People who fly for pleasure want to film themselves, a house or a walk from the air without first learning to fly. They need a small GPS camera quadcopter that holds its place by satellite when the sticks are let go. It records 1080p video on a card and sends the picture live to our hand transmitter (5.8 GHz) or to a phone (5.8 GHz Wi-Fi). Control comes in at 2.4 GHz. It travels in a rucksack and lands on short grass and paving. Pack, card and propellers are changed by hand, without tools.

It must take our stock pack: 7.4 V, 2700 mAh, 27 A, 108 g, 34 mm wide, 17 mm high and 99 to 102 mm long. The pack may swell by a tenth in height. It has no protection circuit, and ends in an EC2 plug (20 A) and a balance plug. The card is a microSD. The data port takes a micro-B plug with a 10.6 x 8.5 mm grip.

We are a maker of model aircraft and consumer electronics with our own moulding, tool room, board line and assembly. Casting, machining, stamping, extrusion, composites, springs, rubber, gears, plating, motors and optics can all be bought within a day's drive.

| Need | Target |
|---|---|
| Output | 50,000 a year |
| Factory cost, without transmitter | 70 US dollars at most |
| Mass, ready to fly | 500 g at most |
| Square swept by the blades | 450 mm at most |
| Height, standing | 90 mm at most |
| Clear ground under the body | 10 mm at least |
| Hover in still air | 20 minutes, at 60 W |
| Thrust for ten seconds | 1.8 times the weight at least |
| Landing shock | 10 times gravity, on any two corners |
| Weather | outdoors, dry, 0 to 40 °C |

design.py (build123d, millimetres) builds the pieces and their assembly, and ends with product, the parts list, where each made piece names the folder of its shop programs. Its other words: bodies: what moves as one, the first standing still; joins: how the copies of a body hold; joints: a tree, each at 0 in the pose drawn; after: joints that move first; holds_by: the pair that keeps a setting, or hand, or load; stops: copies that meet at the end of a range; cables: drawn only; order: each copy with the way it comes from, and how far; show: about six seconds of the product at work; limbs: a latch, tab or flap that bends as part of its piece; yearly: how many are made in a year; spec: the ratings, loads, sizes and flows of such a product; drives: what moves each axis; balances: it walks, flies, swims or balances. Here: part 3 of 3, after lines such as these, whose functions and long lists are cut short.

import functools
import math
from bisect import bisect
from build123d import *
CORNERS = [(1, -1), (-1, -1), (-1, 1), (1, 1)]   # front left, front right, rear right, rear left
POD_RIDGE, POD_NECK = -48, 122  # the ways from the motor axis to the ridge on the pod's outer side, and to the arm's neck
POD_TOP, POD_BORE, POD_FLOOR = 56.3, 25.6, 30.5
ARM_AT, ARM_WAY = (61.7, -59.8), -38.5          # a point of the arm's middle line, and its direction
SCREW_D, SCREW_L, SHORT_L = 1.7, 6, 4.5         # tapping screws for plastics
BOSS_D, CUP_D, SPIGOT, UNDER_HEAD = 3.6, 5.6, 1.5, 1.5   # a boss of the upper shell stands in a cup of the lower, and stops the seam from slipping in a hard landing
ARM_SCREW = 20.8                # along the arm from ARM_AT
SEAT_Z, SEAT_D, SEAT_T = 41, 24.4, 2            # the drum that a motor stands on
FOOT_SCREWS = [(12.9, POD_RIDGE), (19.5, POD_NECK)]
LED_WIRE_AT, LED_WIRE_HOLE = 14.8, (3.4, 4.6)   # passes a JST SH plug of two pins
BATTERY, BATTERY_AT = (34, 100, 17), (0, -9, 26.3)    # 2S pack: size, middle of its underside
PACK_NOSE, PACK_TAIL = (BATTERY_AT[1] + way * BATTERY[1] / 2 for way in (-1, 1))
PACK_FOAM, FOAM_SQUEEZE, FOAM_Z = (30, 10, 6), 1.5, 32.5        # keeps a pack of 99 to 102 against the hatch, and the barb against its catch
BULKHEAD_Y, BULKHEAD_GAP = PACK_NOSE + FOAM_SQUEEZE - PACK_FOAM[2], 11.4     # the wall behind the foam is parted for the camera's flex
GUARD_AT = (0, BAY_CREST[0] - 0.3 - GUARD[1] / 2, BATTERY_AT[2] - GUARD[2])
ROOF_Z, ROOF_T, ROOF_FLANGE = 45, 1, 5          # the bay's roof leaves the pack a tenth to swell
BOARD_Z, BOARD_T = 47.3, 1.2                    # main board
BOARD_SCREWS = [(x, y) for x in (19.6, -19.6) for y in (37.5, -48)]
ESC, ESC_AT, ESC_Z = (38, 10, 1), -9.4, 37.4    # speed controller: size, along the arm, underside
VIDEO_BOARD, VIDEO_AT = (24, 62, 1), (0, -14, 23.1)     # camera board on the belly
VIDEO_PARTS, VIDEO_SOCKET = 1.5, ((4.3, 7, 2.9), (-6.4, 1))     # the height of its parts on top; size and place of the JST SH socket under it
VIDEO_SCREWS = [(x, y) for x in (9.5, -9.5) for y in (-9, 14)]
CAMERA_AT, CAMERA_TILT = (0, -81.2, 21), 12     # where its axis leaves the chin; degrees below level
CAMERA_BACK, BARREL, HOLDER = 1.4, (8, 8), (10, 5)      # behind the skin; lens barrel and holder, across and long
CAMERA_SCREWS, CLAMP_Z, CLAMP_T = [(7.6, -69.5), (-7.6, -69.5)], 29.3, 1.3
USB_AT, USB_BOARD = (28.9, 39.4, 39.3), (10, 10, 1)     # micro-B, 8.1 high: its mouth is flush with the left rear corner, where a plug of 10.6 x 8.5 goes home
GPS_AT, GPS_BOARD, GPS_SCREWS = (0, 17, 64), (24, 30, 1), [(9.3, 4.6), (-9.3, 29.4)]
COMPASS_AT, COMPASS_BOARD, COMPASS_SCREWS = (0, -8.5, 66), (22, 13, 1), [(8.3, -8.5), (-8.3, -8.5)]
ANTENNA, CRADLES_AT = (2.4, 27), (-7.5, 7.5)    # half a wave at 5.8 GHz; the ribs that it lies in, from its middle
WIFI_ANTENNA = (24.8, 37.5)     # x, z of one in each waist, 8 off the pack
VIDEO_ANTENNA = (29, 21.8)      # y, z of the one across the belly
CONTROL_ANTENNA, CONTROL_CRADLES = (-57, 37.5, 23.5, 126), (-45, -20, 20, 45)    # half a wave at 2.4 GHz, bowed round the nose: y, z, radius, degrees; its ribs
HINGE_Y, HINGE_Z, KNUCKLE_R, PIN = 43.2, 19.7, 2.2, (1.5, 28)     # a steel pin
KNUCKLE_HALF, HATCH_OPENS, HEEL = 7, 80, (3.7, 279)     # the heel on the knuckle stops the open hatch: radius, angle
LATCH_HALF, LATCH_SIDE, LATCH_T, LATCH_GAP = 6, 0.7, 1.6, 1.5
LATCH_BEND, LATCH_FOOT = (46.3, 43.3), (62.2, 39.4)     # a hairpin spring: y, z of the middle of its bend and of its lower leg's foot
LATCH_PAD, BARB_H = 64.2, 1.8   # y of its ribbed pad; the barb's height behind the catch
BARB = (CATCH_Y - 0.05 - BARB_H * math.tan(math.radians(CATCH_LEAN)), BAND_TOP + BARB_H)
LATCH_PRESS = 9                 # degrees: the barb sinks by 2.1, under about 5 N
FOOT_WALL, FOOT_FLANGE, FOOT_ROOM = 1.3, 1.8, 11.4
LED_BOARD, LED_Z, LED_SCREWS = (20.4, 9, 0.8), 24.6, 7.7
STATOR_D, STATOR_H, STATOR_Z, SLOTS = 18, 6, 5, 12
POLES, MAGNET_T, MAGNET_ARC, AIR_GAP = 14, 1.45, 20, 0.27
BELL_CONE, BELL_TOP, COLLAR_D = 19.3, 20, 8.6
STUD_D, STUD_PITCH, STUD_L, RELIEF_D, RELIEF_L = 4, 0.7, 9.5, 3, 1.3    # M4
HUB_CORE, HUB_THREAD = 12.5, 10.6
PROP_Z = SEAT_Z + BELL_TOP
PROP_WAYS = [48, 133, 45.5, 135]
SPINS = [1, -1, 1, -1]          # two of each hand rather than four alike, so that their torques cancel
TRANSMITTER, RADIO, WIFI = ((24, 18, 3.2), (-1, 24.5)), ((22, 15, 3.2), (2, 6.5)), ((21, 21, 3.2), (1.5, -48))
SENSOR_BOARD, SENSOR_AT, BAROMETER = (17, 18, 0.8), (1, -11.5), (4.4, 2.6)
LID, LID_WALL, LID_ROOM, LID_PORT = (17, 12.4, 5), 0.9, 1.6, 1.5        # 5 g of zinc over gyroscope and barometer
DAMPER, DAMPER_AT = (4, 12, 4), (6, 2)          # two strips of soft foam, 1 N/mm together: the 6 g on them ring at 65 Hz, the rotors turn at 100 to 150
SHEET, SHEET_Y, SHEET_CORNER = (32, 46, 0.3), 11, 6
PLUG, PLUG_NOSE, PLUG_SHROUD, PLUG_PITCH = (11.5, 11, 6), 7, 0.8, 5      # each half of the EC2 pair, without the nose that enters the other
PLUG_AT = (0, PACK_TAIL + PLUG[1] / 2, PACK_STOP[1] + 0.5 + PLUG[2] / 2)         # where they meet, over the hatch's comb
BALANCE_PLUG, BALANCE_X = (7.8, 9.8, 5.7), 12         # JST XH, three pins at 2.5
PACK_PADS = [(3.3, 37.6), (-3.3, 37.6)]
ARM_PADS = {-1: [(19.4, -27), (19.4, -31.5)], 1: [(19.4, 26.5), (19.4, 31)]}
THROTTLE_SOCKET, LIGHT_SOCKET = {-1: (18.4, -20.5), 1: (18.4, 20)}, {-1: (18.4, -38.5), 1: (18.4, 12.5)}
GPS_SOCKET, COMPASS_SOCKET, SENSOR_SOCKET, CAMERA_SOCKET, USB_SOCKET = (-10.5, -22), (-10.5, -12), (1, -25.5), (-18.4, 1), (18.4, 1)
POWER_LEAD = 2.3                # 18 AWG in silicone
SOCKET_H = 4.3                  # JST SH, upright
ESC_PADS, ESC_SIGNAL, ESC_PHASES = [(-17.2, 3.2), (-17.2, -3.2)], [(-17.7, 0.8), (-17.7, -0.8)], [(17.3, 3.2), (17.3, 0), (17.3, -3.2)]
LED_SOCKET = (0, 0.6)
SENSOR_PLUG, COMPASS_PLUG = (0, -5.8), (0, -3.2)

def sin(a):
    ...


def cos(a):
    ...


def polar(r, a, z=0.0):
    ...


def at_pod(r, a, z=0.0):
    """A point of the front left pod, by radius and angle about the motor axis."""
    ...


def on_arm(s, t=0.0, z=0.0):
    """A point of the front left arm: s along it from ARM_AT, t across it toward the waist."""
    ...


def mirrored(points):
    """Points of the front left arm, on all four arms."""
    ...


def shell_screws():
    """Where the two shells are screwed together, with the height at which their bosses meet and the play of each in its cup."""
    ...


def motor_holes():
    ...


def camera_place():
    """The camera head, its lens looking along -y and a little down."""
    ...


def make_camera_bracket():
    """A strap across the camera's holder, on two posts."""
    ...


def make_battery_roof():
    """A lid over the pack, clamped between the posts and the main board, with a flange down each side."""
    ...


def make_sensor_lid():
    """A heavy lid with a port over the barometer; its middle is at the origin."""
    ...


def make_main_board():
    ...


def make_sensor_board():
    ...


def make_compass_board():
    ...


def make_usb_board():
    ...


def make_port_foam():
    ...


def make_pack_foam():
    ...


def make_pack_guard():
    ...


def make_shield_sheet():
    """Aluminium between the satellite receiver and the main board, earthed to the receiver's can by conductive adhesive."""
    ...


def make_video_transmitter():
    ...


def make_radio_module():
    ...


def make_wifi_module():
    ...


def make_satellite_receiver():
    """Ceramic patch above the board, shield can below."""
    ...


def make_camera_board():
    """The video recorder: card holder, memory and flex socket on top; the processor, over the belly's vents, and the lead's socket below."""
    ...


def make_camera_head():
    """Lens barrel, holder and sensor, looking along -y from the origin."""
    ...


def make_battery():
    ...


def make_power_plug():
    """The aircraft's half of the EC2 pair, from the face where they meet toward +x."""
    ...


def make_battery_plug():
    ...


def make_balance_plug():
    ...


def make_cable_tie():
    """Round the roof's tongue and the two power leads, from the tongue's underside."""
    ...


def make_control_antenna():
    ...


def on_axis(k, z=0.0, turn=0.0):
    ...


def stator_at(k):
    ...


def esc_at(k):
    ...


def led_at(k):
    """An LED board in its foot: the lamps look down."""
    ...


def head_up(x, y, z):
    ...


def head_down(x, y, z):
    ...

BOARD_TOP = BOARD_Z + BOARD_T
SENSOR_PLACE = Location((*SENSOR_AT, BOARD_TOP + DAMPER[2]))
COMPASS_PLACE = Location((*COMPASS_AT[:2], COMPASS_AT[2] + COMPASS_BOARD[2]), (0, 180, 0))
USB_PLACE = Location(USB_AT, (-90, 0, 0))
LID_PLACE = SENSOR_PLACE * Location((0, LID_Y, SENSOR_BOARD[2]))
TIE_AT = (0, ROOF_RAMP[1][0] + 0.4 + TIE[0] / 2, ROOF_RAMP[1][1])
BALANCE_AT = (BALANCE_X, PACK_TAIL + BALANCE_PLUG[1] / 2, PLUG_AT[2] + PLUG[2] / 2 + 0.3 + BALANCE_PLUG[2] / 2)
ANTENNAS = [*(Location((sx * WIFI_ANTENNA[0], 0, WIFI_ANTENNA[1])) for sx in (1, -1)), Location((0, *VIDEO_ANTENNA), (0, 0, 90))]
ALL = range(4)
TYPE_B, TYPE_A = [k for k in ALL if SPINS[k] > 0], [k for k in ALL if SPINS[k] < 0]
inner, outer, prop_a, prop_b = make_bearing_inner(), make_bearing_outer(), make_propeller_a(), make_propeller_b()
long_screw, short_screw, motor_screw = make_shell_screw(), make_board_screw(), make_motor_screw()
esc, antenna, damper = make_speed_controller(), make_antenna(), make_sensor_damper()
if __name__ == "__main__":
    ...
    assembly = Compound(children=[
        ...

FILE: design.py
        *[on_axis(k, PROP_Z, PROP_WAYS[k]) * prop_b for k in TYPE_B],  # Propeller B
        *[stator_at(k) * head_down(p.X, p.Y, -SEAT_T) * motor_screw for k in ALL for p in motor_holes()],  # Motor screw, nylon patch
        *[esc_at(k) * esc for k in ALL],  # Speed controller
        Location((0, 0, BOARD_Z)) * make_main_board(),  # Main board-1
        Location((*TRANSMITTER[1], BOARD_TOP)) * make_video_transmitter(),  # Video transmitter-1
        Location((*RADIO[1], BOARD_TOP)) * make_radio_module(),  # Radio module-1
        Location((*WIFI[1], BOARD_TOP)) * make_wifi_module(),  # WiFi module-1
        *[SENSOR_PLACE * Location((sx * DAMPER_AT[0], DAMPER_AT[1], -DAMPER[2])) * damper for sx in (1, -1)],  # Sensor damper
        SENSOR_PLACE * make_sensor_board(),  # Sensor board-1
        LID_PLACE * make_sensor_lid(),  # Sensor lid-1
        SENSOR_PLACE * Location((*BAROMETER, SENSOR_BOARD[2] + LID[2])) * make_port_foam(),  # Port foam-1
        Location(GPS_AT) * make_satellite_receiver(),  # Satellite receiver-1
        COMPASS_PLACE * make_compass_board(),  # Compass board-1
        Location((0, SHEET_Y, GPS_AT[2] - 3 - SHEET[2])) * make_shield_sheet(),  # Shield sheet-1
        USB_PLACE * make_usb_board(),  # USB board-1
        Location(VIDEO_AT) * make_camera_board(),  # Camera board-1
        Location(GUARD_AT) * make_pack_guard(),  # Pack guard-1
        Location((0, BULKHEAD_Y, FOAM_Z), (-90, 0, 0)) * make_pack_foam(),  # Pack foam-1
        Location() * make_battery_roof(),  # Battery roof-1
        Location(TIE_AT) * make_cable_tie(),  # Cable tie-1
        camera_place() * make_camera_head(),  # Camera head-1
        Location() * make_camera_bracket(),  # Camera bracket-1
        *[place * antenna for place in ANTENNAS],  # Antenna
        Location() * make_control_antenna(),  # Control antenna-1
        Location(BATTERY_AT) * make_battery(),  # Battery-1
        Location(PLUG_AT) * make_battery_plug(),  # Battery plug-1
        Location(BALANCE_AT) * make_balance_plug(),  # Balance plug-1
        Location(PLUG_AT) * make_power_plug(),  # Power plug-1
        *[head_down(x, y, z - UNDER_HEAD) * long_screw for x, y, z, _ in shell_screws()],  # Shell screw

        *[head_down(x, y, POD_FLOOR - FOOT_FLANGE) * long_screw for x, y in mirrored([at_pod(*p) for p in FOOT_SCREWS])],  # Foot screw
        *[head_up(x, y, BOARD_TOP) * long_screw for x, y in BOARD_SCREWS],  # Main board screw
        *[head_up(x, y, CLAMP_Z + CLAMP_T) * long_screw for x, y in CAMERA_SCREWS],  # Bracket screw
        *[head_up(x, y, VIDEO_AT[2] + VIDEO_BOARD[2]) * short_screw for x, y in VIDEO_SCREWS],  # Camera board screw
        *[head_down(x, y, z) * short_screw for spots, z in ((GPS_SCREWS, GPS_AT[2]), (COMPASS_SCREWS, COMPASS_AT[2])) for x, y in spots],  # Navigation screw
        *[led_at(k) * head_down(x, 0, 0) * short_screw for k in ALL for x in (LED_SCREWS, -LED_SCREWS)],  # LED board screw
    ])


# ================================================================ the product
NAMES = ["front left", "front right", "rear right", "rear left"]
UP, DOWN = [0, 0, 1], [0, 0, -1]
BLACK, AMBER, GOLD = "#232325 plastic", "#e07d00 clear plastic", "gold"


def copies(name, count, k=0):
    """The k-th set of so many copies."""
    return [f"{name}-{k * count + n + 1}" for n in range(count)]


def handed(name, k, letters="BA"):
    return f"{name} {letters[SPINS[k] < 0]}-{k // 2 + 1}"


def led_board(k):
    return f"{'Blue' if k < 2 else 'Red'} LED board-{k % 2 + 1}"


def put(names, way=None, travel=30, **more):
    return {"put": [names] if isinstance(names, str) else names, **({"from": list(way), "travel": travel} if way else {}), **more}


def rotor_parts(k):
    n = k + 1
    return [handed("Motor bell", k), handed("Propeller", k), f"Motor shaft-{n}", f"Rotor ring-{n}", f"Shaft clip-{n}",
            f"Thrust washer-{n}", *copies("Rotor magnet", POLES, k), *copies("Bearing inner ring", 2, k)]


def motor_joins(k):
    n, bell = k + 1, handed("Motor bell", k)
    return [[f"Motor stator-{n}", f"Motor base-{n}", "glue"], [f"Motor shaft-{n}", bell, "press"], [f"Shaft clip-{n}", f"Motor shaft-{n}", "snap"],
            [f"Rotor ring-{n}", bell, "press"], [f"Rotor ring-{n}", bell, "glue"],      # the magnets' epoxy bonds the bell's shoulder too
            *([m, f"Rotor ring-{n}", "glue"] for m in copies("Rotor magnet", POLES, k)), *([b, f"Motor base-{n}", "press"] for b in copies("Bearing outer ring", 2, k))]


def motor_steps(k):
    n = k + 1
    (low, high), (low_in, high_in) = (copies(name, 2, k) for name in ("Bearing outer ring", "Bearing inner ring"))
    # A comb of fourteen teeth spaces the magnets while their epoxy cures; the bell is then balanced with a dab of putty
    rotor = [put(handed("Motor bell", k)), put(f"Motor shaft-{n}", DOWN), put(f"Rotor ring-{n}", DOWN), put(copies("Rotor magnet", POLES, k), DOWN)]
    return {"group": f"{NAMES[k]} motor", "steps": [
        put(f"Motor base-{n}"), put([low, low_in], DOWN), put([high, high_in], UP), put([f"Motor stator-{n}", f"Motor winding-{n}"], UP),
        {"group": f"{NAMES[k]} bell", "steps": rotor}, put(f"@{NAMES[k]} bell", UP), put(f"Thrust washer-{n}", DOWN), put(f"Shaft clip-{n}", polar(1, PROP_WAYS[k] + 210), 15)]}


def foot_steps(k):
    return {"group": f"{NAMES[k]} foot", "steps": [put(handed("Foot shade", k, "AB")), put(f"Foot pad-{k + 1}", DOWN, 15), put(led_board(k), UP), put(copies("LED board screw", 2, k), UP)]}


def lead(d, colour, *points):
    """A lead on the frame through these points; each of them may bring its direction."""
    spots = [(Vector(p[0]), Vector(p[1])) if len(tuple(p)) == 2 else (Vector(p), None) for p in points]
    through = []
    for n, (p, way) in enumerate(spots):
        steps = [(b[0] - a[0]).normalized() for a, b in zip(spots[max(n - 1, 0):n + 1], spots[max(n - 1, 0) + 1:n + 2])]
        through.append(["frame", [round(v, 2) for v in p], [round(v, 3) for v in (sum(steps, Vector()) if way is None else way).normalized()]])
    return {"d": d, "finish": f"{colour} rubber", "through": through}


def twin(d, colours, across, *points):
    """Two cores side by side, which start across this direction and don't twist."""
    side, cores = Vector(across), ([], [])
    for _, p, way in lead(d, "", *points)["through"]:
        side = (side - Vector(way) * side.dot(Vector(way))).normalized()
        for core, by in zip(cores, (0.52 * d, -0.52 * d)):
            core.append((Vector(p) + side * by, way))
    return [lead(d, colour, *core) for colour, core in zip(colours.split(), cores)]


def arm_leads(k):
    """Supply, throttle, phases and light of one arm."""
    sx, sy = CORNERS[k]
    here = lambda p: Vector(sx * p.X, -sy * p.Y, p.Z)
    arm = lambda s, t, z: here(on_arm(s, t, z))
    pod = lambda r, off, z: here(at_pod(r, POD_NECK, z) + polar(off, POD_NECK - 90))
    on_esc = lambda p: (arm(ESC_AT + p[0], p[1], ESC_Z + ESC[2]))
    on_board = lambda p, z=0.0: Vector(sx * p[0], p[1], BOARD_TOP + z)
    at = lambda x, y, z: Vector(sx * x, sy * y, z)
    out, inner, hand = Vector(sx, 0, 0.6), ESC_AT - ESC[0] / 2, -sx * sy
    leads = []
    for colour, start, end, way in zip(("red", "black"), ARM_PADS[sy], ESC_PADS, ([at(24.6, 26.6, 48.7), at(30.4, 27.6, 44.2)], [at(25, 30.2, 49.4), at(31.6, 30.4, 46.6)])):
        t = end[1] * hand
        leads.append(lead(1.5, colour, (on_board(start, 0.8), (sx, 0, 0.1)), *way, arm(inner - 4, (t + 5) / 2, 43 + (colour == "black") * 1.8), on_esc((end[0], t))))
    across = here(polar(1, ARM_WAY + 90))
    leads.extend(twin(0.7, "white black", across, (on_board(THROTTLE_SOCKET[sy], SOCKET_H), out), at(21.4, 25, 53.6), at(24.8, 28.4, 51.2), at(31, 31.4, 48.3), arm(inner - 4, 2.4, 46.2), on_esc((ESC_SIGNAL[0][0], 0))))
    for colour, end, (t, z), (side, rise) in zip(("red", "yellow", "black"), ESC_PHASES, ((3.7, 39.7), (-2.9, 41.5), (-3.7, 39.7)), ((1, 0), (0, 1.3), (-1, 0))):
        leads.append(lead(1.5, colour, (on_esc(end), here(polar(1, ARM_WAY, 1.2))), arm(ESC_AT + end[0] + 4, (end[1] + t) / 2, z + 0.5), arm(ARM_SCREW, t, z), arm(ARM_SCREW + 10, 0.75 * t, z - 0.4), pod(27, side * 2, 39.6 + rise),
                          pod(19, side * 1.6, 40.6 + rise), pod(12, side, 41.9 + rise), pod(7.2 + rise, side * 0.8, 44.4)))
    way_in = [at(22.6, 35.4, 53.4), at(28.5, 35.6, 50.2), at(35, 39, 48)] if sy < 0 else [at(19.6, 17, 56), at(20, 26, 55.6), at(22.4, 33.8, 53), at(27, 36.3, 49.6), at(35, 39.2, 48)]
    # In the pod it makes one slack turn inside the motor's drum, so that the foot can hang 50 below and be unplugged
    slack = [here(at_pod(8.5, POD_NECK + a, POD_FLOOR + z)) for a, z in ((45, 0.6), (90, 2.5), (140, 3.2), (190, 3.5), (240, 3.8), (290, 4.2))]
    socket = (led_at(k) * Location((*LED_SOCKET, -SOCKET_H))).position
    leads.extend(twin(0.7, "red white", across, (on_board(LIGHT_SOCKET[sy], SOCKET_H), out), *way_in, arm(inner + 8, 2.4, 45.4), arm(2, 2.4, 43.4), arm(ARM_SCREW, 3.1, 41.5), arm(ARM_SCREW + 12, 2, 41.4), pod(26, 2.4, 41.6), pod(21.5, 3.9, 39.8), pod(17.5, 2.2, 38),
                      (pod(LED_WIRE_AT, 0, 33.5), DOWN), (pod(LED_WIRE_AT, 0, POD_FLOOR + 0.4), DOWN), pod(11.6, -2, 27.8), *slack, pod(3.4, 1.6, 34.6), (socket, DOWN)))
    return leads


def power_leads():
    """The aircraft's pair arches over the latch to its tie, 45 long, so that the plugs are joined outside the tail. The pack's pair makes one turn; its balance lead lies across its end."""
    (_, y, z), end, (_, tie_y, tie_z), half = PLUG_AT, PLUG[0], TIE_AT, POWER_LEAD / 2
    leads, level = [], tie_z + ROOF_T + half
    for colour, side, pad in zip(("red", "black"), (-1, 1), PACK_PADS):
        pin, tied = y + side * PLUG_PITCH / 2, -side * half
        leads.append(lead(POWER_LEAD, colour, ((1, pin, z), (1, 0, 0)), ((end, pin, z), (1, 0, 0)), ((18.6, y + 2.6 + 1.9 * side, 42), (0, 0.35 - 0.1 * side, 1)), ((9, 54.8 + 1.3 * side, level), (-1, 0.1, 0)),
                          ((tied, tie_y + 1.8, level), (0, -1, 0)), ((tied, tie_y - 1.5, level), (0, -1, 0)), ((*pad, BOARD_TOP + 0.8), (-side * 0.3, -1, -0.5))))
        leads.append(lead(POWER_LEAD, colour, ((-1, pin, z), (-1, 0, 0)), ((-end, pin, z), (-1, 0, 0)), ((-18.2, 50.7 + 1.5 * side, 39.8), (-0.2, 0.7, 1)), ((-11.3 + 0.3 * side, 49.4 + 1.6 * side, 47.8), (1, -0.9, -0.2)),
                          ((-7.3 + 1.2 * side, PACK_TAIL, 41.6), (-0.2, -1, -1.3))))
    x, y, z = BALANCE_AT
    for colour, n in zip(("black", "white", "red"), (-1, 0, 1)):
        leads.append(lead(1.1, colour, ((x - BALANCE_PLUG[0] / 2, y + 2.5 * n, z), (-1, -0.3 * (n + 1), -0.6)), (2.6, 43.6 + 1.3 * n, 39.5), (-8, 43.4 + 1.15 * n, 39.3), (-12.5 - 1.3 * n, PACK_TAIL, 39.6)))
    return leads


def body_leads():
    socket = lambda p: ((*p, BOARD_TOP + SOCKET_H), DOWN)
    camera = (camera_place() * Location((0, CAMERA_BACK + BARREL[1] + HOLDER[1], -1))).position
    (deep, _, high), (x, y) = VIDEO_SOCKET
    sensor = (SENSOR_PLACE * Location((*SENSOR_PLUG, SENSOR_BOARD[2] + SOCKET_H))).position
    return [
        # Receiver and compass each have a loop under the canopy: they are plugged in with the upper shell 50 above its place
        *twin(0.9, "blue black", (1, 0, 0), ((0, GPS_AT[1] - 14.5, GPS_AT[2] - 1.5), (0, -1, 0)), (4.6, -5, 62.3), (6, -15, 62.3), (9, -28, 60), (8.5, -40, 57.5), (0, -46, 56.5), (-8.5, -40, 57), (-10.5, -30, 58), (-10.5, -24, 56.6), socket(GPS_SOCKET)),
        *twin(0.9, "green black", (1, 0, 0), ((0, COMPASS_AT[1] + COMPASS_PLUG[1] - 2.5, COMPASS_AT[2] - 1.5), (0, -1, 0)), (3, -23, 66), (7, -33, 64), (5, -41, 61.5), (-3, -42, 61.5), (-8, -34, 63), (-10, -23, 62), (-10.5, -14.5, 57.6), socket(COMPASS_SOCKET)),
        *twin(0.9, "white red", (1, 0, 0), (sensor, UP), ((sensor.X, (sensor.Y + SENSOR_SOCKET[1]) / 2, sensor.Z + 4), (0, -1, 0)), ((*SENSOR_SOCKET, sensor.Z), DOWN), socket(SENSOR_SOCKET)),
        *twin(0.9, "orange brown", (0, 1, 0), ((x - deep / 2, y, VIDEO_AT[2] - high / 2), (-1, 0, 0)), (-14, y - 0.7, 22), (-18.5, y - 0.7, 24.2), (-21.4, y - 0.7, 29), (-22.2, y - 0.7, 38.5), (-23.7, y - 0.5, 48), (-23.2, y - 3, 51.5), (-21, y - 3.6, 55.6), (-19, y - 1.2, 55.8), socket(CAMERA_SOCKET)),
        *twin(0.8, "blue red", (1, 0, 0), ((USB_AT[0] - 3.7, USB_AT[1], USB_AT[2] + 3.3), (0, -1, 0)), (24.2, 33.5, 43), (24.2, 22, 43), (24.2, 13, 45.5), (23, 7.6, 51), (20.4, 4, 56), socket(USB_SOCKET)),
        lead(0.3, "orange", camera, (0, -58, 23.8), (0, -50, 24.2), (0, VIDEO_AT[1] - 30.2, VIDEO_AT[2] + VIDEO_BOARD[2] + 0.6))]


def antenna_leads():
    on_can = lambda unit, x, y: (unit[1][0] + x, unit[1][1] + y, BOARD_TOP + unit[0][2] + 0.4)
    (x, z), tip, (bow_y, bow_z, radius, angle) = WIFI_ANTENNA, ANTENNA[1] / 2, CONTROL_ANTENNA
    bow_end = Vector(0, bow_y, bow_z) + polar(radius, angle / 2 - 90)
    return [
        *(lead(0.8, "black", on_can(WIFI, sx * 7, 8), (sx * 14.6, -30, 53.6), (sx * 14.8, -19, 53), (sx * 19, -13.5, 51.8), (sx * 23.6, -14.5, 48.5), (sx * 24.6, -17.4, 42), ((sx * x, -tip, z), (0, 1, 0))) for sx in (1, -1)),
        lead(0.8, "black", on_can(TRANSMITTER, -9, -7), (-16, 9, 51.5), (-22, 8, 50.4), (-23.6, 4.5, 45), (-22.2, 2.6, 38.5), (-21.4, 2.3, 29), (-18.4, 2.1, 24.4), (-16, 3.6, 23), (-15.8, 7, 22.6), (-15.9, 15, 22.6), (-16.1, VIDEO_ANTENNA[0] - 3, 22.2),
             ((-tip, *VIDEO_ANTENNA), (1, 0, 0))),
        lead(0.8, "black", on_can(RADIO, 9, -4), (12.6, -10, 52), (13, -30, 51.6), (14.6, -48, 52), (18, -56, 51.4), (21.6, -59.5, 47.5), (21.9, -62, 41), (bow_end, -polar(1, angle / 2, 0.35)))]


def tapping(length):
    return {"bought": f"TAPPING {SCREW_D}x{length}", "finish": "zinc steel"}


def moulded(folder, material="PC-ABS", finish=BLACK, **more):
    return {"folder": folder, "material": material, "finish": finish, **more}


def circuit(folder, colour="green"):
    return {"folder": folder, "material": "FR4", "finish": f"{colour} plastic"}


def stud(pitch_way, male):
    z0, z1 = (BELL_TOP + RELIEF_L, BELL_TOP + STUD_L) if male else (0, HUB_THREAD)
    return [{"male": male, "d": STUD_D, "pitch": STUD_PITCH, "left": pitch_way < 0, "from": [0, 0, z0], "to": [0, 0, z1]}]


STATOR = "wound stator for brushless outrunner motor 1806, 12 slots, 1650 rpm/V, 7.4 V 45 W, sensorless"
BALL_BEARING = "ball bearing MR52ZZ 2x5x2.5"
PACK = "LiPo battery pack 2S 7.4 V 2.7 Ah 10C 20 Wh with EC2 lead and balance lead"
LATCH_ROOT = (LATCH_BEND[0], LATCH_BEND[1] + (LATCH_GAP + LATCH_T) / 2)
CAMERA_WAY = [0, cos(CAMERA_TILT), sin(CAMERA_TILT)]

product = {
    "name": "GPS camera quadcopter",
    "yearly": 50000,
    "pieces": {
        "Lower shell": moulded("lower_shell"), "Upper shell": moulded("upper_shell"), "Battery hatch": moulded("battery_hatch"),
        "Battery roof": moulded("battery_roof"), "Sensor lid": moulded("sensor_lid", "zinc", "zinc"),
        "Canopy": moulded("canopy", "ABS", GOLD), "Nose lens": moulded("nose_lens", "PC", AMBER), "Camera bracket": moulded("camera_bracket"),
        "Foot shade A": moulded("foot_shade_a", "PC", AMBER), "Foot shade B": moulded("foot_shade_b", "PC", AMBER), "Foot pad": moulded("foot_pad", "rubber EPDM", "black rubber"),
        "Propeller A": moulded("propeller_a", "PA6-GF30", threads=stud(-1, False)), "Propeller B": moulded("propeller_b", "PA6-GF30", threads=stud(1, False)),
        "Motor base": {"folder": "motor_base", "material": "aluminium 6061-T6", "finish": GOLD},      # base and bells are anodised and dyed gold
        "Motor bell A": {"folder": "motor_bell_a", "material": "aluminium 7075-T6", "finish": GOLD, "threads": stud(-1, True)},
        "Motor bell B": {"folder": "motor_bell_b", "material": "aluminium 7075-T6", "finish": GOLD, "threads": stud(1, True)},
        "Rotor ring": {"folder": "rotor_ring", "material": "mild steel S235", "finish": "black paint"},
        "Motor shaft": {"folder": "motor_shaft", "material": "stainless steel 420", "finish": "stainless steel"},
        "Main board": circuit("main_board"), "Speed controller": circuit("speed_controller", "red"), "Sensor board": circuit("sensor_board"), "Compass board": circuit("compass_board"),
        "USB board": circuit("usb_board"), "Blue LED board": circuit("blue_led_board", "white"), "Red LED board": circuit("red_led_board", "white"),
        **{name: {"folder": name.lower().replace(" ", "_"), "material": "foam", "finish": "black foam"} for name in ("Sensor damper", "Port foam", "Pack foam")},
        "Shield sheet": {"folder": "shield_sheet", "material": "aluminium 1050-H14", "finish": "aluminium"},
        "Pack guard": {"folder": "pack_guard", "material": "PET", "finish": "black plastic"},
        "Motor stator": {"bought": STATOR, "material": "electrical steel M270-35A", "finish": "steel", "grams": 5.7},
        "Motor winding": {"bought": STATOR, "material": "copper", "finish": "copper", "grams": 3.7},
        "Rotor magnet": {"bought": "arc magnet NdFeB N45SH 3.5 x 6.2 x 1.45", "material": "NdFeB", "finish": "nickel", "grams": 0.23},
        "Bearing outer ring": {"bought": BALL_BEARING, "material": "steel", "finish": "steel", "grams": 0.14},
        "Bearing inner ring": {"bought": BALL_BEARING, "material": "steel", "finish": "steel", "grams": 0.06},
        "Thrust washer": {"bought": "brass shim washer 2.1 x 3.1 x 0.5", "material": "brass", "finish": "brass", "grams": 0.02},
        "Shaft clip": {"bought": "DIN6799 1.5"},
        "Hinge pin": {"bought": f"knurled hinge pin {PIN[0]} x {PIN[1]}", "material": "stainless steel 303", "finish": "stainless steel", "grams": 0.4},
        "Motor screw, nylon patch": {"bought": "ISO7045 M2x5"},        # locked by a patch, as liquid thread lock would crack the shell
        **{name: tapping(SCREW_L) for name in ("Shell screw", "Foot screw", "Main board screw", "Bracket screw")},
        **{name: tapping(SHORT_L) for name in ("Camera board screw", "Navigation screw", "LED board screw")},
        "Video transmitter": {"bought": "5.8 GHz video transmitter module 5 V 1.2 W", "material": "FR4", "finish": "nickel", "grams": 4},
        "Radio module": {"bought": "2.4 GHz transceiver module 3.3 V 0.1 W", "material": "FR4", "finish": "nickel", "grams": 3},
        "WiFi module": {"bought": "5.8 GHz Wi-Fi video module 3.3 V 0.8 W", "material": "FR4", "finish": "nickel", "grams": 4},
        "Satellite receiver": {"bought": "GPS GLONASS Galileo receiver module with 18 mm patch antenna 3.3 V 0.15 W", "material": "FR4", "finish": "beige plastic", "grams": 11},
        "Camera board": {"bought": "1080p video recorder module with microSD holder 5 V 1.5 W", "material": "FR4", "finish": "green plastic", "grams": 8},
        "Camera head": {"bought": "camera module 1920 x 1080, 120 degree lens, on flat flex", "material": "PC", "finish": "black plastic", "grams": 2.5},
        "Antenna": {"bought": "sleeve dipole antenna 5.8 GHz on coaxial lead", "material": "brass", "finish": "black plastic", "grams": 1},
        "Control antenna": {"bought": "flexible sleeve dipole antenna 2.4 GHz on coaxial lead", "material": "brass", "finish": "black plastic", "grams": 1.5},
        "Battery": {"bought": PACK, "material": "lithium polymer", "finish": "#303033 plastic", "grams": 108},
        "Battery plug": {"bought": PACK, "material": "PA6", "finish": "blue plastic", "grams": 1.5},
        "Balance plug": {"bought": PACK, "material": "PA6", "finish": "white plastic", "grams": 0.4},
        "Power plug": {"bought": "EC2 plug, two 2 mm bullet contacts, 20 A", "material": "PA6", "finish": "blue plastic", "grams": 1.5},
        "Cable tie": {"bought": "cable tie 2.5 x 100", "material": "PA6", "finish": "black plastic", "grams": 0.1},
    },
    "bodies": {"frame": [], **{f"{NAMES[k]} rotor": rotor_parts(k) for k in ALL}, "hatch": ["Battery hatch-1"]},
    "joins": [
        ["Canopy-1", "Upper shell-1", "glue"], ["Nose lens-1", "Upper shell-1", "glue"], ["Hinge pin-1", "Lower shell-1", "press"], ["USB board-1", "Lower shell-1", "glue"],
        ["Camera head-1", "Lower shell-1", "glue"], ["Power plug-1", "Battery plug-1", "press"],      # the plugs hold by their sprung contacts, and part by hand
        *([name, other, "glue"] for name in copies("Sensor damper", 2) for other in ("Main board-1", "Sensor board-1")), ["Sensor lid-1", "Sensor board-1", "glue"], ["Port foam-1", "Sensor lid-1", "glue"],
        ["Shield sheet-1", "Satellite receiver-1", "glue"], ["Pack guard-1", "Lower shell-1", "glue"], ["Pack foam-1", "Lower shell-1", "glue"], ["Cable tie-1", "Battery roof-1", "tie"],
        *([name, "Main board-1", "solder"] for name in ("Video transmitter-1", "Radio module-1", "WiFi module-1")),
        *([name, "Lower shell-1", "glue"] for name in [*copies("Antenna", 3), "Control antenna-1"]),      # a dab of neutral silicone, which peels off for a repair
        *([f"Foot pad-{k + 1}", handed("Foot shade", k, "AB"), "snap"] for k in ALL),
        *(join for k in ALL for join in motor_joins(k))],
    "joints": [
        *({"name": NAMES[k], "type": "hinge", "on": "frame", "moves": f"{NAMES[k]} rotor", "at": list(on_axis(k, SEAT_Z + STATOR_Z + STATOR_H / 2).position), "axis": [0, 0, SPINS[k]]} for k in ALL),
        {"name": "hatch", "type": "hinge", "on": "frame", "moves": "hatch", "at": [0, HINGE_Y, HINGE_Z], "axis": [-1, 0, 0], "range": [0, HATCH_OPENS],
         "after": {"latch": LATCH_PRESS}, "holds_by": ["latch", "Upper shell-1"]}],      # shut, its barb holds it; open, it hangs on its heel
    "limbs": [{"name": "latch", "of": "Battery hatch-1", "box": [[-LATCH_HALF - 0.3, LATCH_ROOT[0], LATCH_BEND[1]], [LATCH_HALF + 0.3, LATCH_PAD + 1, BARB[1] + 0.5]],
               "at": [0, *LATCH_ROOT], "axis": [-1, 0, 0], "range": [0, LATCH_PRESS]}],
    "stops": [{"joint": "hatch", "at": HATCH_OPENS, "between": ["Battery hatch-1", "Lower shell-1"]}],
    # 1650 rpm/V: 5.8 mN m an ampere, 12 A at most, 12,200 rpm unloaded at 7.4 V. Rated in the rotor's own draught.
    # With its propeller each hovers at about 6,100 rpm and 2.5 A, and reaches 8,900 rpm and 5 A; the four then lift twice the weight.
    "drives": [{"joint": NAMES[k], "by": [f"Motor stator-{k + 1}", f"Rotor ring-{k + 1}"], "rated": 0.035, "peak": 0.069, "speed": 73200, "brake": False} for k in ALL],
    "balances": True,
    # Rails
    #   VBAT 7.4 V, 7 to 10 A in hover: pack (27 A), EC2 plug (20 A; the isolator, there is no switch), 18 AWG pair, 20 A fuse, 1 milliohm shunt and planes of the main board
    #     the processor reads the shunt, and trims the four throttles alike to hold their sum to 16 A, or 20 A for ten seconds; so one motor may take its 12 A, but never all four
    #     the pack has no protection circuit: the processor reads its volts, for the firmware to land before it is empty; it is charged outside on a balance charger
    #     each motor: 22 AWG pair from its two pads, speed controller of 12 A, three 22 AWG phase leads; throttle on a lead of its own; no brake, no encoder (back-EMF)
    #     a fouled rotor gives no back-EMF, and its controller stops driving it within a turn
    #   +5V, 2 A: step-down converter on the main board: video transmitter, camera board (orange lead), nose lamps, and the LED board in each foot, switched on its low side
    #   +3V3, 0.6 A: regulator on +5V: processor, radio, Wi-Fi, sensor board (white lead), compass (green lead), satellite receiver (blue lead)
    #   USB board: data and ground to the processor (blue lead). Camera head: flat flex to the camera board. Antennas: one coaxial lead each, snapped onto its module
    # Each kind of lead has its own count of ways: lamps 2, throttles 3, the three 3.3 V sensors 4 (supply on pin 1 and ground on pin 4 in all), camera 5, USB 6
    "cables": [*(cable for k in ALL for cable in arm_leads(k)), *power_leads(), *body_leads(), *antenna_leads()],
    "order": [
        put("Lower shell-1"),
        put("Camera head-1", path=[[0, 2.5 * CAMERA_WAY[1], 2.5 * CAMERA_WAY[2]], [0, 0, 40]]), put("Camera bracket-1", UP), put(copies("Bracket screw", 2), UP),
        put("Camera board-1", path=[[-1.3, 0, 0], [0, 0, 40]]), put(copies("Camera board screw", 4), UP),
        put([*copies("Antenna", 3), "Control antenna-1", "USB board-1"], UP), put("Pack guard-1", UP), put("Pack foam-1", UP), put("Battery roof-1", UP),
        {"group": "flight controller", "steps": [put("Main board-1"), put(["Video transmitter-1", "Radio module-1", "WiFi module-1"], UP), put(copies("Sensor damper", 2), UP),
                                                 put("Sensor board-1", UP), put("Sensor lid-1", UP), put("Port foam-1", UP)]},
        *(motor_steps(k) for k in ALL),
        # Power plug, speed controllers and motors are soldered to the flight controller on the bench, and each rotor's way is tried there; the loom goes in as one
        put(["@flight controller", *copies("Speed controller", 4), *(f"@{name} motor" for name in NAMES)], UP),
        put(copies("Main board screw", 4), UP), put(copies("Motor screw, nylon patch", 16), DOWN), put("Cable tie-1", in_place="tied"),
        {"group": "top", "steps": [put("Upper shell-1"), put(["Canopy-1", "Nose lens-1"], UP), put(["Satellite receiver-1", "Compass board-1"], DOWN, 45),
                                   put(copies("Navigation screw", 4), DOWN, 45), put("Shield sheet-1", DOWN, 45)]},
        put("@top", UP, 50), put(copies("Shell screw", 16), DOWN),
        *(step for k in ALL for step in (foot_steps(k), put(f"@{NAMES[k]} foot", DOWN))), put(copies("Foot screw", 8), DOWN),
        put([handed("Propeller", k) for k in ALL], UP, 20),      # screwed on
        put(["Battery-1", "Battery plug-1", "Balance plug-1"], (0, 1, 0), 130),
        put("Power plug-1", path=[[PLUG_NOSE + 0.3, 0, 0], [0, 25, 0]]),      # until now it hangs on its leads beside the tail; the plugs are joined out there and tucked in
        put("Battery hatch-1", (0, 1, -0.3), 35), put("Hinge pin-1", (1, 0, 0), 32)],
    "show": [
        {"light": True, "seconds": 0.5},
        {"move": {name: 360 for name in NAMES}, "seconds": 1.5},
        {"move": {name: 2160 for name in NAMES}, "seconds": 2.5, "steady": True},
        {"move": {name: 2520 for name in NAMES}, "seconds": 1},
        {"move": {"latch": LATCH_PRESS}, "seconds": 0.3}, {"move": {"hatch": HATCH_OPENS}, "seconds": 0.7}, {"move": {"hatch": 0}, "seconds": 0.7}, {"move": {"latch": 0}, "seconds": 0.3}],
    "spec": {"grams": 450, "volts": 7.4, "watts": 60, "run_hours": 0.33, "use": "outdoor", "celsius": [0, 40]},
}
